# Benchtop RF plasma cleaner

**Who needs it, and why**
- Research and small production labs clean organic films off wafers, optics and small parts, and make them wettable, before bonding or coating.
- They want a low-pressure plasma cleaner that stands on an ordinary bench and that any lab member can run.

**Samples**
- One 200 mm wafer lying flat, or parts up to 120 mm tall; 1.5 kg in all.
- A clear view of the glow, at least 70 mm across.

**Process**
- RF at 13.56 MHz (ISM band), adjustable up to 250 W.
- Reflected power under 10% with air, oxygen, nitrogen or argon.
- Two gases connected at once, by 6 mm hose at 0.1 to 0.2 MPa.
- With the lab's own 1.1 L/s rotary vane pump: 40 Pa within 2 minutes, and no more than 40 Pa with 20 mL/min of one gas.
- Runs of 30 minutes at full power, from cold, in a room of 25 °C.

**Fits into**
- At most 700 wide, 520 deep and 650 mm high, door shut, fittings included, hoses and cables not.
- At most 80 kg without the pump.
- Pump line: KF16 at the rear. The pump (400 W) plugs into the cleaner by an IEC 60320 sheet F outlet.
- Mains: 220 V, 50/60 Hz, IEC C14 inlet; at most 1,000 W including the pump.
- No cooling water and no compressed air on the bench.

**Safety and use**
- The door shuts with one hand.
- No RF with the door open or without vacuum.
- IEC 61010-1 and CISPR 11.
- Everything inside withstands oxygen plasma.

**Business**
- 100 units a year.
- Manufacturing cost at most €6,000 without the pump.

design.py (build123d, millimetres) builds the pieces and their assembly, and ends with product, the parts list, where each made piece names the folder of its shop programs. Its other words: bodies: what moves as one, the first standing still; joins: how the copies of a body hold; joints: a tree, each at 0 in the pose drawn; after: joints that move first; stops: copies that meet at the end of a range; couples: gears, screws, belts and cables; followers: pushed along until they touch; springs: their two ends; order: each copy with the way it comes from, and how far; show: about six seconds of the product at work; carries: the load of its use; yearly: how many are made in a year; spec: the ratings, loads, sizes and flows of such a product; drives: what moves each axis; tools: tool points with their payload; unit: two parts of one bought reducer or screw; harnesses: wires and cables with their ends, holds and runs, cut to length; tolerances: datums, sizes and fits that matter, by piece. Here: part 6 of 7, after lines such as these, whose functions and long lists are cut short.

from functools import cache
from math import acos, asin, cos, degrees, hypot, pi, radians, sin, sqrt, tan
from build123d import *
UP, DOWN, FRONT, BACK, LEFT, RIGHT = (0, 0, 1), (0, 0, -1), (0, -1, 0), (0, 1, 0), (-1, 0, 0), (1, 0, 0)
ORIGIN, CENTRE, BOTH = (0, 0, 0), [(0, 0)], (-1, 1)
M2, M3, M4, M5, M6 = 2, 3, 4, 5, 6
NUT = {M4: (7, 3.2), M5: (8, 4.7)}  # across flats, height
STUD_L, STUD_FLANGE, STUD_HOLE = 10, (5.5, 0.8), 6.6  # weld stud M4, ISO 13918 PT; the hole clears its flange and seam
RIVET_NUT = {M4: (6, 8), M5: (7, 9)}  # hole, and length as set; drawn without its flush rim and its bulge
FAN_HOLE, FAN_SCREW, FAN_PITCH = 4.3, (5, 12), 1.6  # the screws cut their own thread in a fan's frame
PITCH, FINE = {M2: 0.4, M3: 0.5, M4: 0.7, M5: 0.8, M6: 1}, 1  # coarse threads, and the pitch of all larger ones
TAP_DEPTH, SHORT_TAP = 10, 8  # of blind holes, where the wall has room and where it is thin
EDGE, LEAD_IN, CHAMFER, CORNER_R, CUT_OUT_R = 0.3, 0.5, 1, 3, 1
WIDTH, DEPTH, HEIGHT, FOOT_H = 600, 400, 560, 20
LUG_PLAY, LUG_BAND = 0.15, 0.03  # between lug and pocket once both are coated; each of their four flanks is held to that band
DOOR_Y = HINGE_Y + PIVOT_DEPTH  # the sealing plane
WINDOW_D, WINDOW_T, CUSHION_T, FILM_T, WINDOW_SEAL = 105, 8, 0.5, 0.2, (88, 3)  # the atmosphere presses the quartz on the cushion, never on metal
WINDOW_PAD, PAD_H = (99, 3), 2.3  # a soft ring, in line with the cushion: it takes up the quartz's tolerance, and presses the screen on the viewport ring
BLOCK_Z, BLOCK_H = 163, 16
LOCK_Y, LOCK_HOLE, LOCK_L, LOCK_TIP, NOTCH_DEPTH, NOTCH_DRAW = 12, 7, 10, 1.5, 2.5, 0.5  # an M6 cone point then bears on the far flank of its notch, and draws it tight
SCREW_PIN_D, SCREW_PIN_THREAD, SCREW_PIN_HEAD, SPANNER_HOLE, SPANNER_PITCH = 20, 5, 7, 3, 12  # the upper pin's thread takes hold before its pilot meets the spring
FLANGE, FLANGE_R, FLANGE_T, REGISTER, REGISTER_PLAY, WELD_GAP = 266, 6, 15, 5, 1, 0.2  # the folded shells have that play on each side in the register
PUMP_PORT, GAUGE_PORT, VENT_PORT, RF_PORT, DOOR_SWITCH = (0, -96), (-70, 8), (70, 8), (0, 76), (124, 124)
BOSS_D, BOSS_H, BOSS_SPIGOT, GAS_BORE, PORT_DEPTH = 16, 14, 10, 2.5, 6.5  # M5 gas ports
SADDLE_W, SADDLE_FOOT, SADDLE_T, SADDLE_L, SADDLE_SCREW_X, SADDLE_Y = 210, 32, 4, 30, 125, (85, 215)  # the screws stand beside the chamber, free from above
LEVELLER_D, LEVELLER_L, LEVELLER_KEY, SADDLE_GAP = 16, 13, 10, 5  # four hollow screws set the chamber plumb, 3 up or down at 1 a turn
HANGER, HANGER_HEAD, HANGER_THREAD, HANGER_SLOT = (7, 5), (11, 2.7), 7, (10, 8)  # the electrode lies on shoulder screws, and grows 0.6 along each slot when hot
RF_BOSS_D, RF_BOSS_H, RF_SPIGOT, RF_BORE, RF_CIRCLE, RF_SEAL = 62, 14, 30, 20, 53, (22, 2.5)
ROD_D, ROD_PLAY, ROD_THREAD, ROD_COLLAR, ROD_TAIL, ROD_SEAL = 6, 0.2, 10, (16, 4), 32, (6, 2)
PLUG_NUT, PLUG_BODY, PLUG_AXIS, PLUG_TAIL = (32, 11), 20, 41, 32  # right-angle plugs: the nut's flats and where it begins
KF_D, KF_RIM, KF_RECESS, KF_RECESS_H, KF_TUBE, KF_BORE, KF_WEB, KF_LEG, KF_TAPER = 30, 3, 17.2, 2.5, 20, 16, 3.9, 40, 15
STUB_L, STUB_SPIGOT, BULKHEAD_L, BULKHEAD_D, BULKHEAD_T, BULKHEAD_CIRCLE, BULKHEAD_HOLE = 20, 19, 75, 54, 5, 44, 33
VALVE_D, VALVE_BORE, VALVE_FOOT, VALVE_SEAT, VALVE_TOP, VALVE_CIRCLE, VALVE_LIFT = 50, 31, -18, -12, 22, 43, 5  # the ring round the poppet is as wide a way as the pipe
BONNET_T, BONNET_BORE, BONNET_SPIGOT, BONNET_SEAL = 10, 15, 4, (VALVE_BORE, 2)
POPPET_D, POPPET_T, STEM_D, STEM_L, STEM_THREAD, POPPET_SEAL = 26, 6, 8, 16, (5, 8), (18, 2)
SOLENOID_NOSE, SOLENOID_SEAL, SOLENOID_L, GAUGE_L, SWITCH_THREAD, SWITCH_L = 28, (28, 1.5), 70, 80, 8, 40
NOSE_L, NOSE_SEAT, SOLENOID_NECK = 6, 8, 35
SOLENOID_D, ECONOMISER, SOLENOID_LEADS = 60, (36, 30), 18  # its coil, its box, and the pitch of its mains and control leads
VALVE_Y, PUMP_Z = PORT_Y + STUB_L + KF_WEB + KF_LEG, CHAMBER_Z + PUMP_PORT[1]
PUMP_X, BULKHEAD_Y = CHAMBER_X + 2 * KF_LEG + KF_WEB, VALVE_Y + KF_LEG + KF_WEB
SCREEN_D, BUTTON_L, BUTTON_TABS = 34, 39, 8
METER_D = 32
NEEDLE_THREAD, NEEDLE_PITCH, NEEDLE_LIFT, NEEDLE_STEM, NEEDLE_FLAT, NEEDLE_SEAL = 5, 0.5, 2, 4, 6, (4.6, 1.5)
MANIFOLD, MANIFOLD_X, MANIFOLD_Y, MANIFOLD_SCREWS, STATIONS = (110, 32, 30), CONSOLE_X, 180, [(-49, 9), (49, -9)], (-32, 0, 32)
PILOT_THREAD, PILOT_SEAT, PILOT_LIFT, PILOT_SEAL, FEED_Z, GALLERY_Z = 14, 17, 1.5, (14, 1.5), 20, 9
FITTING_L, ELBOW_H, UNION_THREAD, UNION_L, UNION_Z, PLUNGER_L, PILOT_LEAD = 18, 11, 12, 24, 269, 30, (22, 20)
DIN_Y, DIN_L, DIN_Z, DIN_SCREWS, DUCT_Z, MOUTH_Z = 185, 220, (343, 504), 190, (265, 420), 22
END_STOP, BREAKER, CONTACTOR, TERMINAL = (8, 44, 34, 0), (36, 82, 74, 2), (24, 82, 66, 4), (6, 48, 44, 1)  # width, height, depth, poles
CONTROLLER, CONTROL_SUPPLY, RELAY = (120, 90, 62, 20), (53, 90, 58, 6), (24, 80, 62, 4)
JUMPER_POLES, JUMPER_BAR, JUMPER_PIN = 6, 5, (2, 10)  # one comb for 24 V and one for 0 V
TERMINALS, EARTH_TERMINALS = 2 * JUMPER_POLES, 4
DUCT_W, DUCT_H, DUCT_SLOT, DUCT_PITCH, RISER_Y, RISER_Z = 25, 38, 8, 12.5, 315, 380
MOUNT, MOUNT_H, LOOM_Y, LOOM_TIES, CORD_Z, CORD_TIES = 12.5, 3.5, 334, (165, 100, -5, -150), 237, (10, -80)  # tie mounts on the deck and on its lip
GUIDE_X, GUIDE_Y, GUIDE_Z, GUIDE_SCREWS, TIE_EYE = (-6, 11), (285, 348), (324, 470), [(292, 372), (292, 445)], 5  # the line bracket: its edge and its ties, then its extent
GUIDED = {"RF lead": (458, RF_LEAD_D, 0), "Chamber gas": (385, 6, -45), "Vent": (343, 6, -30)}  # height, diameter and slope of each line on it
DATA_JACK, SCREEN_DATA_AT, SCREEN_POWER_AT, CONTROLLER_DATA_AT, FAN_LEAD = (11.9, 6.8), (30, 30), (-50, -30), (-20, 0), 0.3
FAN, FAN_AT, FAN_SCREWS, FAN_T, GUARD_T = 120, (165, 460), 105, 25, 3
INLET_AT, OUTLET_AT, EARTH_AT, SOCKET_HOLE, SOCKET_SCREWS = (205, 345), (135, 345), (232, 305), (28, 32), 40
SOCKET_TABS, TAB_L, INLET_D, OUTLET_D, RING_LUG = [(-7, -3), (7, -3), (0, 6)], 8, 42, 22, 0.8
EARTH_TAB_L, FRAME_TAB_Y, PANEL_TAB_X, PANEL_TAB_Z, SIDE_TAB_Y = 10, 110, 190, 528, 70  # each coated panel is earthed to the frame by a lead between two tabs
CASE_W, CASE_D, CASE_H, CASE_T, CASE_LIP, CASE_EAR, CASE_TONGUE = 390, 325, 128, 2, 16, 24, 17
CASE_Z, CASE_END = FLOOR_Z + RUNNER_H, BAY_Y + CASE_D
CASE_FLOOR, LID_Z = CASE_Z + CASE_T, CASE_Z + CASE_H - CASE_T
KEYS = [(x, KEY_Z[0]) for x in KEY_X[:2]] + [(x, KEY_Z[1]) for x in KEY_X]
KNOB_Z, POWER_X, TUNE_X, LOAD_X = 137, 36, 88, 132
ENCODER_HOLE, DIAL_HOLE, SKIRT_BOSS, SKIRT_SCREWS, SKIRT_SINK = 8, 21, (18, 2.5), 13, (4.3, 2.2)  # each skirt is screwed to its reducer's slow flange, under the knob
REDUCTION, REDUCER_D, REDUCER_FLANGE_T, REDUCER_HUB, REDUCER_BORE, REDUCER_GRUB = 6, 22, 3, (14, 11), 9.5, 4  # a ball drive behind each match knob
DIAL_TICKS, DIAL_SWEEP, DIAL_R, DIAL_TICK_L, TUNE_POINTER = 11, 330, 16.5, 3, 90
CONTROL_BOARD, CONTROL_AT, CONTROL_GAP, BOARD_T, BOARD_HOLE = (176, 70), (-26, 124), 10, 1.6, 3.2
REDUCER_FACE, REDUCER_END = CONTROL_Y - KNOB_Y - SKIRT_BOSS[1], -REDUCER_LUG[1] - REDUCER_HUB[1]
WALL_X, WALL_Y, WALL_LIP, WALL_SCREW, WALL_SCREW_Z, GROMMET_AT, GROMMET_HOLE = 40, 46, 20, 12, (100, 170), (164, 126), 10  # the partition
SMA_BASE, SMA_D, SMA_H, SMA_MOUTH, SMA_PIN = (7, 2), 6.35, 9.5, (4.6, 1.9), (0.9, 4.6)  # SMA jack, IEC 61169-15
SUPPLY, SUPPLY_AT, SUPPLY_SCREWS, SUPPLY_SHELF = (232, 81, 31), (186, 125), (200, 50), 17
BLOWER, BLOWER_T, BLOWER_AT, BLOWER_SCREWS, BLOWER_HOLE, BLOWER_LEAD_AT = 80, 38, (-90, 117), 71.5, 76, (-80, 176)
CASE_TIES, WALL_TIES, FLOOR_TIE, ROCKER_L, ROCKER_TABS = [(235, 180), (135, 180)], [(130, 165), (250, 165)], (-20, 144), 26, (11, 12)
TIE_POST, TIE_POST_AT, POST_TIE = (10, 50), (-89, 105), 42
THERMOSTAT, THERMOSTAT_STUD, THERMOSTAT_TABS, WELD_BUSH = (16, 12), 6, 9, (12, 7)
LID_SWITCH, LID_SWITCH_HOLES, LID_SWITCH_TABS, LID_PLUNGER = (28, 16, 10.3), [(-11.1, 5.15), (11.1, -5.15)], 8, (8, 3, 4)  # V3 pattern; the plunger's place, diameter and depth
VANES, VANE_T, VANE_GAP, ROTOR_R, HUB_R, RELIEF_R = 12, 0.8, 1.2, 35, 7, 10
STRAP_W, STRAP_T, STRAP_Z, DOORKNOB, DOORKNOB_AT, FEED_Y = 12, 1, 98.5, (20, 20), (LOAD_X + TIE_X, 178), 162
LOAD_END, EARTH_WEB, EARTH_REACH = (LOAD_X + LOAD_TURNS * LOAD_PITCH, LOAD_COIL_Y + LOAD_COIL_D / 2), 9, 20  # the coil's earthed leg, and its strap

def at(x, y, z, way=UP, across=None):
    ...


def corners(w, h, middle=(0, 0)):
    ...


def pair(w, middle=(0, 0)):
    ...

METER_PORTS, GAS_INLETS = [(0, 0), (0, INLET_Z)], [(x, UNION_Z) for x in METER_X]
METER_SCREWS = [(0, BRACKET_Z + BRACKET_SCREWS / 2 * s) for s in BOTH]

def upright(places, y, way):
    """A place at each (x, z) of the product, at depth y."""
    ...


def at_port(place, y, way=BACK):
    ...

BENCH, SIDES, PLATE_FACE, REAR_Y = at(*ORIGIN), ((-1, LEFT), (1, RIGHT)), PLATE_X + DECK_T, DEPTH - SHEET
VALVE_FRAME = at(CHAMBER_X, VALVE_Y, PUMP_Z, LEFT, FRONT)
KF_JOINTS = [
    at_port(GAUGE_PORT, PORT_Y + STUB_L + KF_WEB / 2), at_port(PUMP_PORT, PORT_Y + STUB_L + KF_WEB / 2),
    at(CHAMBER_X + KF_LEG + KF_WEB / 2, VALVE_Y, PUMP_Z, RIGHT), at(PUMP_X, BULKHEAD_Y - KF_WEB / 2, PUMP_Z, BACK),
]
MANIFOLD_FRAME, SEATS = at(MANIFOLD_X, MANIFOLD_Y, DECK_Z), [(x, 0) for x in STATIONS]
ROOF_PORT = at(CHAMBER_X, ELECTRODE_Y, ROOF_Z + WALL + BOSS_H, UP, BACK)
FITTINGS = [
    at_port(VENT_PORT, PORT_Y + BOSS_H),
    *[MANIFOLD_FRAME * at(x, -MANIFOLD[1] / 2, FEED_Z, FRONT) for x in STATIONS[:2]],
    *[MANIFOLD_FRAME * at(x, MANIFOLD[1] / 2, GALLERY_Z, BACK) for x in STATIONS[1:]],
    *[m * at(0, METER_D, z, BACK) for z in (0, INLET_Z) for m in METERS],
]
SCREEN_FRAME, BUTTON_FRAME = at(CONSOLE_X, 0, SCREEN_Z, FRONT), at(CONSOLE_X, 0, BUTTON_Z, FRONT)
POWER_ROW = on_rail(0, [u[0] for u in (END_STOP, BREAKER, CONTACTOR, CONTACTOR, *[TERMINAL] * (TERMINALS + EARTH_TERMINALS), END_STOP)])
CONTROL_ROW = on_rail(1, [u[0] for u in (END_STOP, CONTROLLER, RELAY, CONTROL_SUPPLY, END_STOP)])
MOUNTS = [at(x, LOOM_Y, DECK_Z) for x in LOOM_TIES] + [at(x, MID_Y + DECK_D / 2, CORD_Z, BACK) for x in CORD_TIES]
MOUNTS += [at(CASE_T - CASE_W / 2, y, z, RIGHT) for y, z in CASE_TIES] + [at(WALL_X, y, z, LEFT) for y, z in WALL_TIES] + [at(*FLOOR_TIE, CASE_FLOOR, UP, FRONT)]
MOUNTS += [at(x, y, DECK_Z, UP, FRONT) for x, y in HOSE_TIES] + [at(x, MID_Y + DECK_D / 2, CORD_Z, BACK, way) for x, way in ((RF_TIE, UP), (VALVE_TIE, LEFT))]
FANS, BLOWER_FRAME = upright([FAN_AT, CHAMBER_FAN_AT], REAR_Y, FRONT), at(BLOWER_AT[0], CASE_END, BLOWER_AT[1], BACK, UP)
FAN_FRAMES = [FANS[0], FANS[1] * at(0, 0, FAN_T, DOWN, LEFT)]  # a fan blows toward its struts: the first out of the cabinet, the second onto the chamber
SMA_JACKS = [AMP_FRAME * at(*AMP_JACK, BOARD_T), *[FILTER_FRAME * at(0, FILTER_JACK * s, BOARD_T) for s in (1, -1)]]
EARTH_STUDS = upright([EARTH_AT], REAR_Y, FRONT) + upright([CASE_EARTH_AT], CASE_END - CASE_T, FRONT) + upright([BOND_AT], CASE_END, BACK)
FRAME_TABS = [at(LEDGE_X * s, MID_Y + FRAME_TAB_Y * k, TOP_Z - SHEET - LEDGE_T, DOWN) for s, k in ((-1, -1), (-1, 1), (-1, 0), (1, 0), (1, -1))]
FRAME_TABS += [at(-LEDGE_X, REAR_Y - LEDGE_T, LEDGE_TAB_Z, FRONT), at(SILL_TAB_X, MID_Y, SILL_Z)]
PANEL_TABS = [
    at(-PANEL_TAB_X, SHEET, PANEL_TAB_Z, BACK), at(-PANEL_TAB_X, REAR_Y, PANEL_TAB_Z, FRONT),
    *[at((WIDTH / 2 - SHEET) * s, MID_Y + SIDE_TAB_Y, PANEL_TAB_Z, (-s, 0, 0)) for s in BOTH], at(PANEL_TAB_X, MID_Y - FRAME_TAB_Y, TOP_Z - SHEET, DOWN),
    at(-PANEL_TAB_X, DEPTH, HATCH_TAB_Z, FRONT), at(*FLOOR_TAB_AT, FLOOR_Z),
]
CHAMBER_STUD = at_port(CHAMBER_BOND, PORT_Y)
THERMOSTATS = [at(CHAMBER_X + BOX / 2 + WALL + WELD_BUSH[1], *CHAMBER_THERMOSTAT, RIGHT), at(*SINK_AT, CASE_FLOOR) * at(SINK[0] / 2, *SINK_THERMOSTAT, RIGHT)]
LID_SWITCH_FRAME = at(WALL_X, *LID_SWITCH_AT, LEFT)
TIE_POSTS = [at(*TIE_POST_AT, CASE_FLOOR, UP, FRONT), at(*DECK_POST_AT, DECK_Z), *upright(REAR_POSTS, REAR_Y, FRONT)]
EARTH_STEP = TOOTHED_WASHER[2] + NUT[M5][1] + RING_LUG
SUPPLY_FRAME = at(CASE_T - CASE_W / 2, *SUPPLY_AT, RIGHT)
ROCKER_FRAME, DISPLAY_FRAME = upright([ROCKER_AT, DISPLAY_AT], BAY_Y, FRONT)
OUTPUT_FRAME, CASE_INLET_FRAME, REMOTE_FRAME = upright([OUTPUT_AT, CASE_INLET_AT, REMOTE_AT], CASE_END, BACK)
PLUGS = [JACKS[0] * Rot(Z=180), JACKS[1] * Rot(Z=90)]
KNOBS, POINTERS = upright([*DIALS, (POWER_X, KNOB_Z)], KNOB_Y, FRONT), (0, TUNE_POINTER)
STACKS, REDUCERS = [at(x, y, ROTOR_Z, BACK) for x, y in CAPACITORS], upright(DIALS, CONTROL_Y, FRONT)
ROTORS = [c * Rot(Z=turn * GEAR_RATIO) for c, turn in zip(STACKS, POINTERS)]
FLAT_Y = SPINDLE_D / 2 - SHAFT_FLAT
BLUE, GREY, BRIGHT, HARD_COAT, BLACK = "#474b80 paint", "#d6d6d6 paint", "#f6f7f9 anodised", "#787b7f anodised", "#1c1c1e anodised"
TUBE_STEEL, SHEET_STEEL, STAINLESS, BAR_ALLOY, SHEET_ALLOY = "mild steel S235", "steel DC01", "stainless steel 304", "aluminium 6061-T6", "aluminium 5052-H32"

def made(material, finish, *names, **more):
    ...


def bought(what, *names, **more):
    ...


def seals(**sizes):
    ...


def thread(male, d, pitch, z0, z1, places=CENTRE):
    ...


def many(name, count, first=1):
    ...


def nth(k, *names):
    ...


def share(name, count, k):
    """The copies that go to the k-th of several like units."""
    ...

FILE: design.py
def put(copies, way=None, travel=30):
    step = {"put": [copies] if isinstance(copies, str) else copies}
    return {**step, "from": way, "travel": travel} if way else step


def lead(copies, *moves):
    return {**put(copies), "path": moves}


def group(name, *steps):
    return {"group": name, "steps": steps}


def joint(name, kind, point, axis, reach=None, parent="frame", **more):
    return {"name": name, "type": kind, "on": parent, "moves": name, "at": point, "axis": axis, **({"range": reach} if reach else {}), **more}


def spot(place, x=0, y=0, z=0):
    return [round(v, 2) for v in (place * Pos(x, y, z)).position]


def match_bodies(k, name):
    """What turns with the knob, with the pointer and with the vanes of that capacitor."""
    return {
        f"{name} knob": nth(k, "Reducer input", "Match knob", "Knob cap", "Knob screw"),
        f"{name} dial": [f"{name.capitalize()} spindle-1", *nth(k, "Reducer output", "Knob skirt", "Spindle screw", "Match pinion", "Pinion screw"), *share("Skirt screw", 2, k)],
        name: [*nth(k, "Rotor shaft", "Rotor nut", "Rotor washer", "Match wheel", "Wheel screw"), *share("Rotor vane", VANES, k), *share("Rotor spacer", VANES - 1, k)],
    }


def knob_range(k):
    return [REDUCTION * (POINTERS[k - 1] + DIAL_SWEEP / 2 * s) for s in BOTH]


def match_joints(k, name):
    return [
        joint(f"{name} knob", "hinge", spot(KNOBS[k - 1]), BACK, knob_range(k), holds_by=nth(k, "Reducer", "Reducer input")),
        joint(f"{name} dial", "hinge", spot(KNOBS[k - 1]), BACK),
        joint(name, "hinge", spot(STACKS[k - 1]), BACK, holds_by=nth(k, "Rotor wave washer", "Rotor washer")),
    ]


def capacitor_steps(k, strap):
    vanes, spacers, nuts = share("Rotor vane", VANES, k), share("Rotor spacer", VANES - 1, k), share("Stack nut", 4, k) + share("Tie nut", 4, k)
    plates, gaps = share("Stator vane", VANES + 1, k), share("Stator spacer", 2 * VANES + 2, k)
    bushes = share("Rotor bush", 2, k)
    cheeks = [
        group(f"gear cheek {k}", put(f"Gear cheek-{k}"), put(bushes[0], BACK), put(f"Rotor stop-{k}", FRONT)),
        group(f"wiper cheek {k}", put(f"Wiper cheek-{k}"), put(bushes[1], BACK)),
    ]
    return group(
        f"capacitor {k}",
        put(plates[0]), put(share("Tie rod", 2, k), BACK), put(nuts[:2], FRONT), put(gaps[:2], BACK, 90),
        *[put(c, BACK, 90) for n, plate in enumerate(plates[1:], 1) for c in (plate, gaps[2 * n:2 * n + 2])], put(nuts[2:4], BACK),
        group(f"rotor {k}", put(f"Rotor shaft-{k}"), *[put(c, BACK, 80) for both in zip(vanes, [*spacers, f"Rotor nut-{k}"]) for c in both]),
        put(f"@rotor {k}", UP, 60), put(f"Rotor washer-{k}", BACK), put(f"Rotor wave washer-{k}", BACK),
        cheeks[0], put("@" + cheeks[0]["group"], FRONT), put(nuts[4:6], FRONT), cheeks[1], put("@" + cheeks[1]["group"], BACK), put(nuts[6:], BACK),
        put(f"Rotor wiper-{k}", BACK), put(strap, BACK), lead(share("Wiper screw", 2, k), (0, 9, 0), (-20, 0, 0), (0, 0, 60)),
        put(f"Match wheel-{k}", FRONT), put(f"Wheel screw-{k}", list(ROTORS[k - 1].y_axis.direction)), put(f"Match pinion-{k}", FRONT),
    )


def flowmeter_steps(k):
    return group(
        f"flowmeter {k}",
        put([*nth(k, "Flowmeter body", "Needle gland", "Needle", "Needle seal"), FLOATS[k - 1]]), put(f"Gas knob-{k}", FRONT), put(f"Gas knob screw-{k}", DOWN),
        put([f"Hose fitting-{5 + k}", f"Hose fitting-{7 + k}"], BACK), put(f"Flowmeter bracket-{k}", BACK, 50), put(share("Flowmeter screw", 2, k), BACK),
    )


def kf_steps(k, copy, way):
    return [group(f"KF ring {k}", put(KF_RINGS[k - 1]), put(f"KF seal-{k}", way)), put(f"@KF ring {k}", way), put(copy, way), put(f"KF clamp jaw-{k}", DOWN), put(f"KF clamp-{k}", UP)]


def cover_steps(cover, way, *more):
    return [group(f"tabbed {cover}", put(cover), put([TAB_ON[cover], *more], [-v for v in way])), put(f"@tabbed {cover}", way)]


def toleranced(datums, *features):
    return {"general": "ISO 2768-mK", "datums": datums, "features": [{"at": place, **limits} for place, limits in features]}


def way_of(place, x=0, y=0, z=0):
    return [round(b - a) for a, b in zip(spot(place), spot(place, x, y, z))]


def fitting_end(k):
    return {"on": f"Hose fitting-{k}", "by": "fitting", "at": spot(FITTINGS[k - 1], z=FITTING_L), "out": way_of(FITTINGS[k - 1], z=1)}


def inlet_end(k):
    x, z = GAS_INLETS[k - 1]
    return {"on": f"Gas inlet-{k}", "by": "fitting", "at": [x, DEPTH - UNION_L, z], "out": FRONT}


def plug_end(k):
    return {"on": f"RF jack-{k}", "drawn": f"RF plug-{k}", "by": "mould", "at": spot(PLUGS[k - 1], PLUG_TAIL, 0, PLUG_AXIS), "out": way_of(PLUGS[k - 1], x=1)}  # the plug is crimped on


def line(name, start, end, *way, kind="PTFE hose 6x4", d=6, after="Duct lid-3", **more):
    return {"name": name, "after": after, "ends": {"a": start, "b": end}, "runs": [["a", *way, "b"]], "cables": [{"kind": kind, "d": d, "from": "a", "to": "b"}], **more}


def poles_end(copy, unit, way, first, count):
    """Neighbouring screw terminals of a unit on a rail, on its upper or lower side."""
    width, height, _, poles = unit
    place = (POWER_ROW + CONTROL_ROW)[(POWER_UNITS + CONTROL_UNITS).index(copy)]
    middle = (first - 1 + (count - poles) / 2) * width / poles
    return {"on": copy, "by": "ferrule", "at": spot(place, middle, way[2] * height / 2, MOUTH_Z), "out": way, "row": BACK, "pitch": round(width / poles, 2)}


def unit_end(copy, by, place, x, y, z, **more):
    """An end on a unit's face at height z, which looks away from the unit's origin."""
    return {"on": copy, "by": by, "at": spot(place, x, y, z), "out": way_of(place, z=z / abs(z)), "row": way_of(place, x=1), **more}


def tabs_end(copy, by, place, tabs, z):
    return unit_end(copy, by, place, 0, 0, z, pins={str(k): spot(place, x, y, z) for k, (x, y) in enumerate(tabs, 1)})


def thermostat_end(copy, place):
    return tabs_end(copy, "spade 4.8", place, pair(THERMOSTAT_TABS), THERMOSTAT[1] + TAB_L)


def stud_end(k, way):
    return {"on": f"Earth stud-{k}", "by": "ring M5", "at": spot(EARTH_STUDS[k - 1], z=EARTH_STEP - RING_LUG), "out": way, "row": way_of(EARTH_STUDS[k - 1], z=1)}


def earth_lead(k, name, length):
    """From the k-th tab of the frame to the tab of its panel."""
    ends = {"frame": (f"Earth tab-{k}", FRAME_TABS[k - 1]), "panel": (TAB_ON[EARTHED[k - 1]], PANEL_TABS[k - 1])}
    return {
        "name": f"{name} earth", "after": "Duct lid-3", "ends": {end: unit_end(tab, "spade 6.3", place, 0, 0, EARTH_TAB_L) for end, (tab, place) in ends.items()},
        "runs": [["frame", length, "panel"]], "wires": [["PE", "frame.1", "panel.1", "1.5 mm2 green-yellow flex"]],
    }


def solenoid_end(side):
    return unit_end("Valve solenoid-1", "lead", VALVE_FRAME, SOLENOID_LEADS / 2 * side, 0, VALVE_TOP + BONNET_T + SOLENOID_L)


def fan_end(copy, place, size, t, side):
    return {"on": copy, "by": "lead", "at": spot(place, side * size / 2, FAN_LEAD * size, t / 2), "out": way_of(place, x=side), "row": way_of(place, y=1)}


def tie(k, d):
    return {"tie": f"Tie mount-{k}", "at": spot(MOUNTS[k - 1], z=MOUNT_H + d / 2), "along": way_of(MOUNTS[k - 1], x=1)}


def posted(k, side, d):
    """The tie of an upright line, at the left or the right of a tie post."""
    return {"tie": f"Tie post-{k}", "at": spot(TIE_POSTS[k - 1], side * (TIE_POST[0] + d) / 2, 0, POST_TIE), "along": UP}


def shelved(k, d):
    """The tie of a level line, on top of a tie post of the rear panel."""
    return {"tie": f"Tie post-{k}", "at": spot(TIE_POSTS[k - 1], 0, (TIE_POST[0] + d) / 2, POST_TIE), "along": LEFT}


def guided(name):
    """The tie of that line on the line bracket."""
    z, d, slope = GUIDED[name]
    return {"tie": {"tie": "Line bracket-1", "at": [GUIDE_X[1], GUIDE_Y[1] + d / 2, z], "along": [round(cos(radians(slope)), 2), 0, round(sin(radians(slope)), 2)]}}


def dressed(*via):
    return {"via": via, "dressed": True}


def ducted(duct, *via, cover="ties"):
    return {**dressed(*via), "in": duct, "cover": cover}


def comb(ends, k, x, cover, drops):
    """The breakouts and runs of duct k: each end's wires go through the nearest slot, and join the trunk, which lies at x, behind it."""
    duct, z = f"Wiring duct-{k}", DUCT_Z[k - 1]
    slot = {end: DIN_Y + DUCT_PITCH * round((ends[end]["at"][1] - DIN_Y) / DUCT_PITCH) for end in drops}
    used = sorted(set(slot.values()))
    node = {y: f"slot {n}" for n, y in enumerate(used)} | {used[0]: "first", used[-1]: "last"}
    tails = {"cover": "sleeve"} if cover == "shrink" else {}  # mains beside 24 V keeps a second insulation up to its terminals
    runs = [dressed(end, drops[end], [x, y, z - ends[end]["out"][2] * DUCT_W * 0.7], [x, y, z], node[y]) | tails for end, y in slot.items()]
    return {node[y]: {"at": [x, y + DUCT_PITCH, z], "along": BACK} for y in used}, runs + [ducted(duct, node[a], b - a, node[b], cover=cover) for a, b in zip(used, used[1:])]


def loom(name, after, ends, duct, holds, runs, wires):
    nodes, drops = comb(ends, *duct)
    return {"name": name, "after": after, "ends": ends, "holds": {**nodes, **holds}, "runs": drops + runs, "wires": wires}


def header(board, ref, **more):
    return {"board": f"{board} board-1", "ref": ref, **more}


def jack_end(k):
    return unit_end(f"SMA jack-{k}", "SMA", SMA_JACKS[k - 1], 0, 0, SMA_H, amps=3)  # 450 W at 13.56 MHz


def board_lead(name, start, end, way, wires, cover="sleeve", after="Case screw-5", **more):
    return {"name": name, "after": after, "ends": {"a": start, "b": end}, "runs": [{"via": ["a", *way, "b"], "cover": cover}], "wires": wires, **more}


def pin_to_pin(size, amps, *nets):
    return [[net, f"a.{k}", f"b.{k}", f"{size} {colour}", amps] for k, (net, colour) in enumerate(zip(nets, ("red", "black", "yellow", "white", "grey")), 1)]


def wrapped(*via):
    return {"via": via, "cover": "spiral"}


def mains(start, end, amps, tag=""):
    return [[net + tag, f"{start}.{k}", f"{end}.{k}", f"1 mm2 {colour}", amps] for k, net, colour in ((1, "L", "brown"), (2, "N", "blue"))]


def control(colour, amps, *links):
    return [[*link, f"AWG22 {colour}", amps] for link in links]


KF_PAIRS = [("KF stub-1", "Vacuum gauge-1"), ("KF stub-2", "KF stub-3"), ("Valve body-1", "Pump elbow-1"), ("Pump elbow-1", "Bellows flange-1")]
POWER_UNITS = ["End stop-1", "Circuit breaker-1", *many("Contactor", 2), *many("Terminal", TERMINALS), *many("Earth terminal", EARTH_TERMINALS), "End stop-2"]
CONTROL_UNITS = ["End stop-3", "Controller-1", "Interlock relay-1", "Control supply-1", "End stop-4"]
MATCHES = list(enumerate(("load", "tune"), 1))
PILOTS, GASES, TWO, THREE, KEY_NUMBERS = ["gas valve 1", "gas valve 2", "vent valve"], ("oxygen", "argon"), (1, 2), (1, 2, 3), range(1, len(KEYS) + 1)
EARTHED = ["Front panel-1", "Rear panel-1", *many("Side panel", 2), "Top cover-1", "Rear hatch-1", "Floor-1"]
TAB_ON = dict(zip(EARTHED, share("Earth tab", len(EARTHED), 2)))
FLOATS, KF_RINGS, FAN_JOINTS = nth(1, "Float", "Sapphire float"), many("Screen ring", 2) + many("Centring ring", 2), ("cabinet fan", "chamber fan")
PIVOT_BORE, GLAND_FACE, LUG_FLANK = {"size": "H7", "position": 0.1}, {"place": 0.05, "ra": 0.8}, {"place": LUG_BAND}
ROTAMETER = "calibrated panel rotameter with needle valve, M5 ports: 10 to 100 mL/min with a glass float, 16 to 160 with a sapphire one"
PULL_SOLENOID = "pull solenoid 60 mm with 22 mm armature, sealed core tube and economiser, 230 V 10 W, 1.5 A to pull in, 24 V control input, 220 N, 5 mm"
BALL_DRIVE = "planetary ball reducer 6:1 for 6 mm spindles, with dial flange, slips at 0.25 N m"
NEEDLE_OPEN, PUMP_MOUTH = 360 * NEEDLE_LIFT / NEEDLE_PITCH, [PUMP_X, BULKHEAD_Y + BULKHEAD_L, PUMP_Z]
LOOM_X, INLET_FRAME, OUTLET_FRAME = PLATE_FACE + MOUTH_Z, *upright([INLET_AT, OUTLET_AT], DEPTH, BACK)

elbow_end = {"on": "Hose elbow-1", "by": "fitting", "at": spot(ROOF_PORT, FITTING_L, 0, ELBOW_H), "out": BACK}

chamber_earth = {
    "name": "Chamber earth", "after": "Generator screw-1",
    "ends": {"generator": stud_end(3, UP), "chamber": {"on": "Chamber stud-1", "by": "ring M5", "at": spot(CHAMBER_STUD), "out": LEFT, "row": BACK}},
    "runs": [dressed("generator", 285, [-205, 358, 215], [-235, 356, 250], [-245, 335, 275], [-255, 275, 320], "chamber")],
    "wires": [["PE", "generator.1", "chamber.1", "6 mm2 green-yellow flex"]],
}

panel_earths = [earth_lead(k, *each) for k, each in enumerate((("Front", 130), ("Rear", 130), ("Left side", 130), ("Right side", 130), ("Top", 130), ("Hatch", 130), ("Floor", 130)), 1)]

mains_loom = loom(
    "Mains loom", "RF plug-1",
    {
        "inlet": tabs_end("Mains inlet-1", "spade 6.3", INLET_FRAME, SOCKET_TABS, -INLET_D - TAB_L),
        "outlet": tabs_end("Pump outlet-1", "spade 6.3", OUTLET_FRAME, SOCKET_TABS, -OUTLET_D - TAB_L),
        "stud": stud_end(1, LEFT),
        "generator": unit_end("Generator inlet-1", "C13", CASE_INLET_FRAME, 0, 5, 3, exit=UP),
        "breaker": poles_end("Circuit breaker-1", BREAKER, DOWN, 1, 2),
        "main": poles_end("Contactor-1", CONTACTOR, DOWN, 1, 2),
        "pump": poles_end("Contactor-2", CONTACTOR, DOWN, 1, 2),
        "earth": poles_end("Earth terminal-2", TERMINAL, DOWN, 0, EARTH_TERMINALS),
        "valve": solenoid_end(-1),
    },
    (1, LOOM_X + 4, "ties", {"breaker": 43, "main": 44, "pump": 43, "earth": 59}),
    {"fork": {"at": [LOOM_X + 6, 305, 260], "along": BACK}, "sockets": {"at": [185, 315, 300], "along": UP}, "t1": tie(1, 9), "t2": tie(2, 9), "t5": tie(5, 9), "t6": tie(6, 9), "t17": tie(17, 7)},
    [
        ducted("Wiring duct-1", "last", 33, "fork"),
        wrapped("fork", 60, "t2", 67, "t1", 85, "sockets"), ["sockets", 80, "inlet"], ["sockets", 105, "outlet"], ["sockets", 115, "stud"],
        {"via": ["fork", 105, [55, 350, 256], "t5", 92, "t6", 90, "generator"], "cover": "sleeve"}, {"via": ["t6", 115, "t17", 105, [-225, 353, 256], "valve"], "cover": "sleeve"},
    ],
    [
        *mains("inlet", "breaker", 3.6, " in"), *mains("main", "generator", 1.8, " generator"), *mains("pump", "outlet", 1.8, " pump"),
        *mains("pump", "valve", 0.05, " pump"),  # twin ferrules at the contactor
        *[["PE", a, b, "1 mm2 green-yellow"] for a, b in (("inlet.3", "stud.1"), ("stud.1", "earth.1"), ("earth.2", "generator.3"), ("earth.3", "outlet.3"), ("earth.4", "valve.3"))],
    ],
)

panel_mains = loom(
    "Panel mains", "Duct screw-1",
    {
        "breaker": poles_end("Circuit breaker-1", BREAKER, UP, 1, 2),
        "main": poles_end("Contactor-1", CONTACTOR, UP, 1, 2),
        "pump": poles_end("Contactor-2", CONTACTOR, UP, 1, 2),
        "supply": poles_end("Control supply-1", CONTROL_SUPPLY, DOWN, 5, 2),
    },
    (2, LOOM_X - 9, "shrink", {"breaker": 45, "main": 45, "pump": 45, "supply": 47}), {}, [],
    [*mains("breaker", "main", 3.6), *mains("main", "pump", 2), *mains("pump", "supply", 0.2)],  # twin ferrules at the contactors
)

control_loom = loom(
    "Control loom", "Manifold screw-1",
    {
        **{f"plc{k}": poles_end("Controller-1", CONTROLLER, DOWN, 4 * k - 3, 4) for k in range(1, 6)},
        "main": poles_end("Contactor-1", CONTACTOR, UP, 3, 2),
        "pump": poles_end("Contactor-2", CONTACTOR, UP, 3, 2),
        "plus": poles_end("Terminal-3", TERMINAL, UP, -1, JUMPER_POLES),
        "minus": poles_end("Terminal-9", TERMINAL, UP, -1, JUMPER_POLES),
        "relay": poles_end("Interlock relay-1", RELAY, DOWN, 1, 4),
        "supply": poles_end("Control supply-1", CONTROL_SUPPLY, DOWN, 2, 2),
        "button": tabs_end("Power switch-1", "solder", BUTTON_FRAME, corners(BUTTON_TABS, BUTTON_TABS), -BUTTON_L),
        "screen": unit_end("Touch panel-1", "pluggable 5.08 2", SCREEN_FRAME, *SCREEN_POWER_AT, -SCREEN_D),
        "door": unit_end("Door switch-1", "lead", at_port(DOOR_SWITCH, DOOR_Y), 0, 0, SWITCH_L),
        "gauge": unit_end("Vacuum gauge-1", "M12 5", KF_JOINTS[0], 0, 0, KF_WEB / 2 + GAUGE_L, exit=DOWN),
        "valve": solenoid_end(1),
        "hot": thermostat_end("Chamber thermostat-1", THERMOSTATS[0]),
        **{f"pilot{k}": unit_end(f"Pilot solenoid-{k}", "lead", MANIFOLD_FRAME * at(x, 0, MANIFOLD[2], BACK), 0, *PILOT_LEAD) for k, x in enumerate(STATIONS, 1)},
        "remote": unit_end("Remote socket-1", "D-sub 9", REMOTE_FRAME, 0, 0, 7, exit=UP),
        **{f"fan{k}": fan_end(f"Cabinet fan-{k}", fan, FAN, FAN_T, -1) for k, fan in zip(TWO, FAN_FRAMES)},
    },
    (2, LOOM_X + 5, "ties", {**{f"plc{k}": 45 for k in range(1, 6)}, "main": 44, "pump": 43, "plus": 59, "minus": 59, "relay": 50, "supply": 45}),
    {
        "front": {"at": [LOOM_X + 5, 72, DUCT_Z[1]], "along": BACK}, "upper": {"at": [LOOM_X, RISER_Y, 400], "along": UP}, "lower": {"at": [LOOM_X - 6, RISER_Y, 310], "along": UP},
        "pilots": {"at": [113, 255, 285], "along": [1, -1, 0]}, "t3": tie(3, 7), "t4": tie(4, 7), "post": posted(2, 1, 6), "fans": {"at": [LOOM_X - 10, 360, 505], "along": BACK},
    },
    [
        ducted("Wiring duct-2", "front", 38, "first"), ["front", 120, "door"], ["front", 90, "hot"], ["front", 55, "screen"], wrapped("front", 150, "button"),
        dressed("last", 72, [LOOM_X, RISER_Y, DUCT_Z[1]], "upper"), ducted("Riser duct-1", "upper", 90, "lower"),
        dressed("upper", 145, [LOOM_X - 10, RISER_Y + 5, 430], [LOOM_X - 10, RISER_Y + 5, 505], "fans"), ["fans", 75, "fan1"], ["fans", 95, "fan2"],
        dressed("lower", 109, [LOOM_X + 4, RISER_Y - 4, 292.5], [LOOM_X + 4, 285, 292.5], "pilots"), *[["pilots", length, f"pilot{k}"] for k, length in enumerate((60, 70, 95), 1)],
        dressed("lower", 131, [LOOM_X - 10, RISER_Y, 255], [LOOM_X - 10, LOOM_Y + 3, 236], "t3"),
        wrapped("t3", 148, "t4", 85, "post", 130, "gauge"), {"via": ["t3", 160, [-42, 338, 251], [-42, 358, 250], "remote"], "cover": "sleeve"}, ["t4", 115, "valve"],
    ],
    [
        *control("red", 1.8, ("24V raw", "supply.1", "button.1"), ("24V", "button.2", "plus.1"), ("24V", "plus.2", "plc1.1")),
        *control("red", 0.3, ("24V", "plus.3", "button.3"), ("24V", "plus.4", "fan2.1"), ("24V", "plus.5", "fan1.1"), ("24V", "plus.6", "door.1"), ("24V", "plc1.3", "screen.1"), ("24V", "plc5.1", "gauge.1")),
        *control("black", 1.8, ("0V", "supply.2", "minus.1"), ("0V", "minus.2", "plc1.2")),
        *control("black", 0.3, ("0V", "minus.3", "button.4"), ("0V", "minus.4", "main.2"), ("0V", "minus.5", "fan1.2"), ("0V", "minus.5", "fan2.2"), ("0V", "minus.6", "relay.2"), ("0V", "plc1.4", "screen.2"), ("0V", "plc5.2", "gauge.3")),
        *control("orange", 0.35, ("Pump", "plc2.1", "pump.1"), ("Gas 1", "plc3.1", "pilot1.1"), ("Gas 2", "plc3.3", "pilot2.1"), ("Vent", "plc4.1", "pilot3.1"), ("Isolation", "plc4.3", "valve.1")),
        *control("black", 0.35, ("0V", "plc2.2", "pump.2"), ("0V", "plc3.2", "pilot1.2"), ("0V", "plc3.4", "pilot2.2"), ("0V", "plc4.2", "pilot3.2"), ("0V", "plc4.4", "valve.2"), ("0V", "plc2.4", "remote.5")),
        *control("violet", 0.12, ("Door shut", "door.2", "main.1")),
        *control("violet", 0.03, ("Door shut", "main.1", "plc5.4"), ("Door shut", "plc5.4", "gauge.4"), ("Pumped down", "gauge.5", "hot.1"), ("Safe", "hot.2", "relay.1")),
        *control("violet", 0.03, ("RF on", "plc2.3", "relay.3"), ("RF enable", "relay.4", "remote.1")),
        *control("white", 0.01, ("Pressure", "gauge.2", "plc5.3")),
    ],
)

generator_mains = {
    "name": "Generator mains", "after": "Case screw-5",
    "ends": {
        "inlet": tabs_end("Generator inlet-1", "spade 6.3", CASE_INLET_FRAME, SOCKET_TABS, -OUTLET_D - TAB_L),
        "stud": stud_end(2, DOWN),
        "rocker": tabs_end("Rocker switch-1", "spade 6.3", ROCKER_FRAME, corners(*ROCKER_TABS), -ROCKER_L),
        "dc": unit_end("DC module-1", "ferrule", SUPPLY_FRAME, 6 - SUPPLY[0] / 2, 0, SUPPLY_SHELF, row=UP, pitch=8),
    },
    "holds": {"t7": tie(7, 6), "t8": tie(8, 6), "fork": {"at": [-150, 105, 170], "along": [1, -1, -1]}},
    "runs": [["inlet", 95, "t7"], ["stud", 145, [-178, 315, 160], [-186, 295, 176], "t7"], {"via": ["t7", 102, "t8", 54, "fork"], "cover": "sleeve"}, ["fork", 70, "rocker"], ["fork", 65, "dc"]],
    "wires": [
        *[[net, a, b, "1 mm2 brown", 1.8] for net, a, b in (("L generator", "inlet.1", "rocker.1"), ("L on", "rocker.2", "dc.1"))],
        *[[net, a, b, "1 mm2 blue", 1.8] for net, a, b in (("N generator", "inlet.2", "rocker.3"), ("N on", "rocker.4", "dc.2"))],
        *[["PE", a, b, "1 mm2 green-yellow"] for a, b in (("inlet.3", "stud.1"), ("stud.1", "dc.3"))],
    ],
}

remote_pins = unit_end("Remote socket-1", "solder", REMOTE_FRAME, 0, 0, -7, pins={pin: spot(REMOTE_FRAME, x, 1.4, -7) for pin, x in (("1", 5.5), ("5", -5.5))})
remote_lead = {
    "name": "Remote lead", "after": "Case screw-5",
    "ends": {
        "socket": remote_pins, "board": header("Control", "J3"), "hot": thermostat_end("Heat sink thermostat-1", THERMOSTATS[1]),
        "lid": tabs_end("Lid switch-1", "spade 4.8", LID_SWITCH_FRAME * at(0, 0, LID_SWITCH[2] / 2, LEFT), pair(LID_SWITCH_TABS), LID_SWITCH[0] / 2 + TAB_L),
    },
    "holds": {"t9": tie(9, 3), "t10": tie(10, 4)},
    "runs": [{"via": via, "cover": "twisted"} for via in (["socket", 115, "t10", 122, "t9", 110, "board"], ["t10", 88, "lid"], ["t10", 100, [25, 268, 145], "hot"])],
    "wires": [
        *[[*link, "AWG24 violet", 0.01] for link in (("RF enable", "socket.1", "lid.1"), ("Lid shut", "lid.2", "hot.1"), ("RF_ENABLE", "hot.2", "board.1"))],
        ["0V", "socket.5", "board.2", "AWG24 black", 0.01],
    ],
}

board_leads = [
    board_lead(
        "Amplifier supply", unit_end("DC module-1", "ferrule", SUPPLY_FRAME, SUPPLY[0] / 2 - 6, 15, SUPPLY_SHELF, row=UP, pitch=8), header("Amplifier", "J1"),
        [60], pin_to_pin("AWG16 silicone", 8, "48V", "48V return>GND"), "ties",
    ),
    board_lead(
        "Generator fan lead", header("Amplifier", "J4"), fan_end("Generator fan-1", BLOWER_FRAME, BLOWER, BLOWER_T, 1),
        [120, *[[BLOWER_LEAD_AT[0], CASE_END + y, BLOWER_LEAD_AT[1]] for y in (-8, 5)]], pin_to_pin("AWG24", 0.19, "FAN", "GND"), "twisted",
    ),
    board_lead(
        "Amplifier control", header("Amplifier", "J2"), header("Control", "J1"), [85, "post", 70], pin_to_pin("AWG24", 0.05, "+12V", "GND", "LEVEL", "RF_ON", "TEMP"),
        holds={"post": {"tie": "Tie post-1", "at": spot(TIE_POSTS[0], z=TIE_POST[1] + 2.5), "along": FRONT}},
    ),
    board_lead("Power metering", header("Filter", "J3"), header("Control", "J2"), [65, "t11", 115], pin_to_pin("AWG24", 0.02, "+3V3", "GND", "FORWARD", "REFLECTED"), holds={"t11": tie(11, 4.5)}),
    line("Amplifier output", jack_end(1), jack_end(2), 140, kind="RG-316 coax", d=2.5, after="Filter board screw-1"),
]

match_feed = {
    "name": "Match feed", "after": "Strap screw-4",
    "ends": {
        "filter": jack_end(3),
        "strip": {"by": "strip", "at": [LOAD_X - 10, FEED_Y, CASE_FLOOR + 14], "along": RIGHT},
        "core": {"on": "Shunt strap-1", "by": "solder", "at": [DOORKNOB_AT[0] - STRAP_W / 2, FEED_Y, CASE_FLOOR + DOORKNOB[1] + STRAP_T / 2], "out": LEFT},
        "screen": {"on": "Earth strap-1", "by": "solder", "at": [LOAD_END[0] - STRAP_W / 3, LOAD_END[1] + EARTH_WEB, CASE_FLOOR + 10], "out": FRONT},
    },
    "runs": [["filter", 145, [WALL_X + CASE_T / 2, *GROMMET_AT], [72, FEED_Y, 104], "strip"], ["strip", 36, "core"], ["strip", 55, "screen"]],
    "cables": [{"kind": "RG-316 coax", "d": 2.5, "from": "filter", "to": "strip", "cores": [["RF_OUT", "1", "1", "white", 2.45], ["GND", "2", "2", "black", 2.45]]}],
    "wires": [["RF_OUT", "strip.1", "core.1", "AWG22 white PTFE", 2.45], ["GND", "strip.2", "screen.1", "AWG22 black PTFE", 2.45]],
}

product = {
    "name": "Benchtop RF plasma cleaner",
    "yearly": 100,
    "pieces": {
        **made(TUBE_STEEL, BLUE, "Base rail", "Side rail", "Hinge post", "Hinge insert", "Post", "Cross rail", "Front ledge", "Ledge", "Top ledge", "Deck angle", "Stay"),
        **made(SHEET_STEEL, BLUE, "Top cover", "Side panel", "Rear panel", "Rear hatch", "Floor", "Runner"),
        **made(SHEET_STEEL, GREY, "Front panel", "Collar half"),
        **made(SHEET_STEEL, "black paint", "Flowmeter bracket"),
        **made("galvanised steel DX51D", "zinc steel", "Deck", "Deck stiffener", "Electrics plate", "Line bracket"),
        **made(BAR_ALLOY, BRIGHT, "Lower hinge block", "Yoke", "Pivot lug", "Viewport ring"),
        **made(BAR_ALLOY, BRIGHT, "Upper hinge block", threads=thread(False, SCREW_PIN_D, FINE, BLOCK_H, BLOCK_H - SCREW_PIN_THREAD - LEAD_IN)),
        **made("G10 laminate", "black plastic", "Face plate"),
        **made(BAR_ALLOY, HARD_COAT, "Door"),
        **made(BAR_ALLOY, BLACK, "Gas knob", "Power knob", "Match knob", "Knob skirt"),
        **made(BAR_ALLOY, "nickel", "Tray rack"),
        **made(SHEET_ALLOY, "aluminium", "Electrode", "Generator tray", "Generator rear", "Generator lid", "Partition", "Fan shroud", "Rotor vane", "Stator vane", "Knob cap"),
        **made(SHEET_ALLOY, "#0c0c0d paint", "Generator front"),
        **made(BAR_ALLOY, "aluminium", "Rotor spacer", "Stator spacer", "Feedthrough can", "Manifold"),
        **made("aluminium 6063-T6", "aluminium", "Heat sink"),
        **made(STAINLESS, "stainless steel", "Chamber flange", threads=thread(False, SWITCH_THREAD, FINE, 0, -FLANGE_T, [DOOR_SWITCH])),
        **made(STAINLESS, "stainless steel", "Lower shell", "Upper shell", "Chamber wall", "KF stub", "Gas port", "RF port", "Tray", "Electrode strap"),
        **made(STAINLESS, "stainless steel", "Chamber foot", threads=thread(False, LEVELLER_D, FINE, 0, SADDLE_T, pair(2 * SADDLE_SCREW_X))),
        **made("brass C360", "brass", "Levelling screw", threads=thread(True, LEVELLER_D, FINE, 0, LEVELLER_L)),
        **made(STAINLESS, "stainless steel", "Seal retainer", "Bellows flange"),
        **made("stainless steel 316", "stainless steel", "Pump bellows"),
        **made(STAINLESS, "stainless steel", "Valve body", "Valve bonnet", "Valve poppet", "Pump bulkhead", "Door pin", "Pivot collar", "Load spindle", "Tune spindle", "Valve spring"),  # the spring's wire is hard drawn
        **made("stainless steel 420", "stainless steel", "Pivot pin"),
        **made("stainless steel 420", "stainless steel", "Screw pin", threads=thread(True, SCREW_PIN_D, FINE, 0, -SCREW_PIN_THREAD)),
        **made("bronze CuSn12", "bronze", "Pivot bush"),
        **made("acetal (POM)", "white plastic", "Hinge washer", "Match wheel"),
        **made("quartz glass", "clear", "Window"),
        **made("PTFE", "white plastic", "Window cushion"),
        **made("foam", "dark grey plastic", "Intake frame"),
        **made("ceramic machinable", "white plastic", "Electrode post", "Feedthrough insulator"),
        **made("copper", "nickel", "Feedthrough rod"),
        **made("copper", "silver", "Match coil", "Load coil", "Tank coil", "Earth strap", "Load strap", "Link strap", "Shunt strap", "Coil strap", "Output strap"),
        **made("brass C360", "brass", "Rotor shaft"),
        **made("brass C360", "brass", "Stack nut", threads=thread(False, M4, PITCH[M4], 0, NUT[M4][1])),
        **made("phosphor bronze", "silver", "Rotor wiper", flexible=True),
        **made("G10 laminate", "#dfe3c4 plastic", "Gear cheek", "Wiper cheek"),
        **made("PEEK", "#c8b48c plastic", "Match pinion"),
        **made("FR4", "green plastic", "Control board", "Amplifier board", "Filter board"),

        # The screw pin, lug screws, all set screws and the rotor nuts are put in with thread lock; it is wicked into the levelling screws once they are set
        **bought("ISO7380 M3x6", "Top screw", "Touch panel screw", finish="blackened steel"),
        **bought("ISO7380 M3x25", "Face screw", finish="blackened steel"),
        **bought("ISO7380 M3x6", "Case screw", "Lid screw", "Partition screw", "Control board screw", "DC module screw", "Filter board screw", "Remote socket screw"),
        **bought("ISO7380 M3x8", "Socket screw", "Generator inlet screw"),
        **bought("ISO4017 M3x8", "Reducer screw"),
        **bought("ISO4017 M3x8", "Wiper screw", material="brass C360", finish="brass"),
        **bought("ISO7380 M3x12", "Amplifier screw"),
        **bought("ISO7380 M3x16", "Lid switch screw"),
        **bought("ISO7380 M4x8", "Deck screw", "Side screw", "Rear screw", "Hatch screw", "Bulkhead screw", "Plate screw", "Stay screw"),
        **bought("ISO7380 M4x8", "Rail screw", "Duct screw", "Line bracket screw", "Generator screw", "Heat sink screw"),
        **bought("ISO7380 M4x8", "Strap screw", material="brass C360", finish="brass"),
        **bought("ISO7380 M4x10", "Lug screw", "Flowmeter screw", "Floor screw", "Tie post screw", "Cheek screw"),
        **bought("self-tapping screw 5 x 12, for plastics", "Cabinet fan screw", material=TUBE_STEEL, finish="zinc steel", threads=thread(True, FAN_SCREW[0], -FAN_PITCH, 0, -FAN_SCREW[1])),
        **bought("ISO7380 M4x8", "Retainer screw", material=STAINLESS, finish="stainless steel"),  # vented
        **bought("ISO7380 M4x10", "Electrode strap screw", material=STAINLESS, finish="stainless steel"),
        **bought("shoulder screw M5, shoulder 7 x 5, DIN 923", "Electrode screw", material=STAINLESS, finish="stainless steel", threads=thread(True, M5, PITCH[M5], -HANGER[1], -HANGER[1] - HANGER_THREAD)),
        **bought("ISO4762 M2x5", "Skirt screw"),
        **bought("ISO4762 M3x8", "Jack screw"),
        **bought("ISO4762 M3x10", "Transistor screw"),
        **bought("ISO4762 M4x12", "Ring screw", "Can screw", material=STAINLESS, finish="stainless steel"),
        **bought("ISO4762 M4x16", "Bonnet screw", material=STAINLESS, finish="stainless steel"),
        **bought("ISO4762 M4x30", "Handle screw"),
        **bought("ISO4762 M4x35", "Manifold screw"),
        **bought("ISO4762 M4x45", "Generator fan screw"),
        **bought("cone point set screw M6 x 10, ISO 4027", "Hinge screw", material="steel 42CrMo4", finish="blackened steel", threads=thread(True, M6, PITCH[M6], M6 / 2, LOCK_TIP / 2 + LOCK_L)),
        **bought("ISO4762 M5x20", "Chamber screw"),
        **bought("ISO4762 M5x16", "Earth stud", finish="zinc steel"),
        **bought("ISO4026 M3x5", "Gas knob screw", "Knob screw", "Spindle screw", "Pinion screw"),
        **bought("ISO4026 M3x8", "Wheel screw"),
        **bought("ISO4026 M4x6", "Pin screw"),
        **bought("ISO4032 M4", "Panel nut", "Bracket nut"),
        **bought("ISO4032 M4", "Tie nut", "Strap nut", material="brass C360", finish="brass"),
        **bought("ROD M4x95", "Tie rod", material="brass C360", finish="brass"),
        **bought("ISO4032 M5", "Earth nut"),
        **bought("ISO4035 M6", "Rod nut", material=STAINLESS, finish="stainless steel"),
        **bought("ISO4035 M8x1", "Door switch nut", "Rotor nut"),
        **bought("ISO4035 M12x1", "Gas inlet nut"),
        **bought("heavy washer M4, DIN 7349", "Panel washer", "Bracket washer", material=TUBE_STEEL, finish="zinc steel"),
        **bought("conical washer M3, DIN 6796", "Transistor washer", material="spring steel", finish="zinc steel"),
        **bought("heavy washer M4, DIN 7349", "Rack washer", material=STAINLESS, finish="stainless steel"),
        **bought("wide washer M5, ISO 7094", "Chamber washer", material=TUBE_STEEL, finish="zinc steel"),
        **bought("ISO7089 M3", "Reducer washer"),
        **bought("ISO7089 M6", "Rotor washer"),
        **bought("wave spring 6.4 x 12, three turns, free height 3.5, 15 N/mm", "Rotor wave washer", material="spring steel", finish="blackened steel"),
        **bought("wave spring 8.4 x 16, free height 1.5, 50 N/mm", "Pivot wave washer", material="spring steel", finish="blackened steel"),
        **bought("wave spring 9 x 15, three turns, free height 5, 55 N/mm", "Hinge wave washer", material="spring steel", finish="blackened steel"),
        **bought("toothed lock washer M5, DIN 6798", "Earth washer", material="spring steel", finish="zinc steel"),
        **bought("spring pin 5 x 22, ISO 8752", "Limit dowel", material="spring steel", finish="blackened steel"),
        **bought("spring pin 2.5 x 10, ISO 8752", "Rotor stop", material=STAINLESS, finish="stainless steel"),
        **bought("spiral RF contact spring, free height 2.4, 200 long, 0.3 N for each mm", "Door gasket", material=STAINLESS, finish="stainless steel", grams=1),
        **bought("two disc springs 12.5 x 6.2 x 0.7 in series, DIN 2093, free height 2", "Rod washer", material="stainless steel 304", finish="stainless steel"),
        **bought("louvred contact socket for a 3 mm pin, 4.5 x 9, 35 A", "Rod contact", material="beryllium copper", finish="silver"),
        **bought("samarium-cobalt disc magnet 10 x 3", "Door magnet", material="magnet SmCo", finish="nickel", grams=2),
        **bought("CLINCH M3", "Socket nut", "Case nut", "Lid nut", "Partition nut", "Lid switch nut", "Rear nut"),
        **bought("CLINCH M4", "Runner nut", "Deck nut", "Hatch nut", "Electrics nut", "Generator fan nut"),
        **bought("CLINCH M5", "Chamber nut"),
        **bought("knurled rivet nut M4, flush", "Floor nut", material=TUBE_STEEL, finish="zinc steel", threads=thread(False, M4, PITCH[M4], 0, RIVET_NUT[M4][1])),
        **bought("knurled rivet nut M5, flush", "Foot nut", material=TUBE_STEEL, finish="zinc steel", threads=thread(False, M5, PITCH[M5], 0, RIVET_NUT[M5][1])),
        **bought("ISO4032 M4", "Electrode strap nut", "Rack nut", material=STAINLESS, finish="stainless steel"),
        **bought("STANDOFF M3x12", "Filter standoff"),
        **bought("weld stud M4 x 10, ISO 13918 PT", "Panel stud", material=TUBE_STEEL, finish="copper", threads=thread(True, M4, PITCH[M4], STUD_FLANGE[1], STUD_L)),
        **bought("weld stud M4 x 10, ISO 13918 PT", "Rack stud", material=STAINLESS, finish="stainless steel", threads=thread(True, M4, PITCH[M4], STUD_FLANGE[1], STUD_L)),
        **bought("weld tab 6.3 x 0.8", "Earth tab", material=SHEET_STEEL, finish="copper"),
        **bought("weld stud M5 x 8", "Roof stud", material=STAINLESS, finish="stainless steel", threads=thread(True, M5, PITCH[M5], 1, 8)),
        **bought("weld stud M5 x 10", "Chamber stud", material=STAINLESS, finish="stainless steel", threads=thread(True, M5, PITCH[M5], 1, 10)),
        **bought("weld bush M3, 6 x 10", "Control board post", "Reducer post", material=SHEET_ALLOY, finish="aluminium", threads=thread(False, M3, PITCH[M3], 0, CONTROL_GAP)),
        **bought("weld bush M4, 12 x 7", "Thermostat bush", material=STAINLESS, finish="stainless steel", threads=thread(False, M4, PITCH[M4], 0, WELD_BUSH[1])),
        **bought("spacer 3.2 x 6 x 5", "Amplifier spacer", material="brass C360", finish="nickel"),
        **bought("spacer 3.2 x 8 x 15", "Face spacer", material="PA6", finish="black plastic"),
        **bought("spacer 4.5 x 10 x 15", "Handle spacer", material="PA6", finish="black plastic"),
        **bought("plastic bow handle 120 x 40, for two M4 screws from the front, 106 apart", "Door handle", material="PA6", finish="black plastic"),
        **bought("sintered bush 6 x 10 x 8", "Rotor bush", material="sintered bronze", finish="bronze"),
        **bought("wrapped plain bush 8 x 10 x 12, ISO 3547, dry running", "Lug bush", material="phosphor bronze", finish="bronze"),
        **bought(BALL_DRIVE, "Reducer", material="brass C360", finish="nickel"),
        **bought(BALL_DRIVE, "Reducer input", material=STAINLESS, finish="stainless steel"),
        **bought(BALL_DRIVE, "Reducer output", material="brass C360", finish="nickel", threads=[
            *thread(False, M2, PITCH[M2], REDUCER_FACE, REDUCER_FACE - REDUCER_FLANGE_T, pair(SKIRT_SCREWS)),
            {"male": False, "d": M3, "pitch": PITCH[M3], "from": [0, REDUCER_HUB[0] / 2, REDUCER_END + REDUCER_GRUB], "to": [0, FLAT_Y, REDUCER_END + REDUCER_GRUB]}]),
        **bought("thrust ball bearing F8-16M", "Hinge bearing race", "Hinge bearing washer", material="stainless steel 440C", finish="stainless steel"),
        **bought("thrust ball bearing F8-19M", "Pivot bearing race", "Pivot bearing washer", material="stainless steel 440C", finish="stainless steel"),
        **bought("rubber foot 34 x 20 with M5 stud", "Foot", material="rubber NBR", finish="black rubber", grams=24, threads=thread(True, M5, PITCH[M5], 0, 10)),
        **bought(ROTAMETER, "Flowmeter body", material="acrylic", finish="#565656 clear plastic", threads=[
            {"male": False, "d": d, "pitch": PITCH[d], "from": [0, METER_D, z], "to": [0, METER_D - depth, z]} for d, depth, holes in ((M5, PORT_DEPTH, METER_PORTS), (M4, TAP_DEPTH, METER_SCREWS)) for _, z in holes]),
        **bought(ROTAMETER, "Needle gland", material=BAR_ALLOY, finish=BLACK),
        **bought(ROTAMETER, "Needle", material=STAINLESS, finish="stainless steel"),
        **bought(ROTAMETER, "Needle seal", material="rubber FKM", finish="black rubber"),
        **bought(ROTAMETER, "Float", material="glass", finish="black plastic"),
        **bought(ROTAMETER, "Sapphire float", material="ceramic alumina", finish="#3a1418 plastic", grams=0.13),
        **bought("grommet 6 x 10 x 2", "Grommet", material="rubber EPDM", finish="black rubber"),
        **seals(Pilot_seal=PILOT_SEAL, Window_seal=WINDOW_SEAL, Insulator_seal=RF_SEAL),
        **seals(Rod_seal=ROD_SEAL, KF_seal=(18, 5), Poppet_seal=POPPET_SEAL, Bonnet_seal=BONNET_SEAL, Solenoid_seal=SOLENOID_SEAL),
        **bought("ORING {}x{}".format(*WINDOW_PAD), "Window pad", material="rubber silicone", finish="black rubber"),
        **bought("FKM O-ring 285 x 5, 60 Shore A", "Door seal", material="rubber FKM", finish="black rubber"),  # soft, so that the atmosphere presses the door's bare rim onto the flange
        **bought("clear conductive screening film, 105 x 0.2", "Window screen", material="PET", finish="#ff8ee6 clear plastic"),
        **bought("KF16 centring ring", "Centring ring", material=STAINLESS, finish="stainless steel"),
        **bought("KF16 centring ring with sieve", "Screen ring", material=STAINLESS, finish="stainless steel"),
        **bought("KF16 wing-nut clamp", "KF clamp", "KF clamp jaw", material="aluminium A380", finish="aluminium"),
        **bought("KF16 elbow, 90 degrees", "Pump elbow", material=STAINLESS, finish="stainless steel"),
        **bought("Pirani gauge KF16 with set-point relay, 24 V 1 W", "Vacuum gauge", material=STAINLESS, finish="stainless steel", grams=130),
        **bought(PULL_SOLENOID, "Valve solenoid", material="stainless steel 430", finish="black paint", grams=1000, threads=thread(True, SOLENOID_NOSE, FINE, 0, -NOSE_L)),
        **bought(PULL_SOLENOID, "Valve armature", material="stainless steel 430", finish="stainless steel", grams=104, threads=thread(False, STEM_THREAD[0], 0.8, 0, 10)),
        **bought("solenoid pilot with return spring, 24 V 4 W, 1.5 mm", "Pilot solenoid", material="stainless steel 430", finish="black plastic", grams=85, threads=thread(True, PILOT_THREAD, 1, 0, -7)),
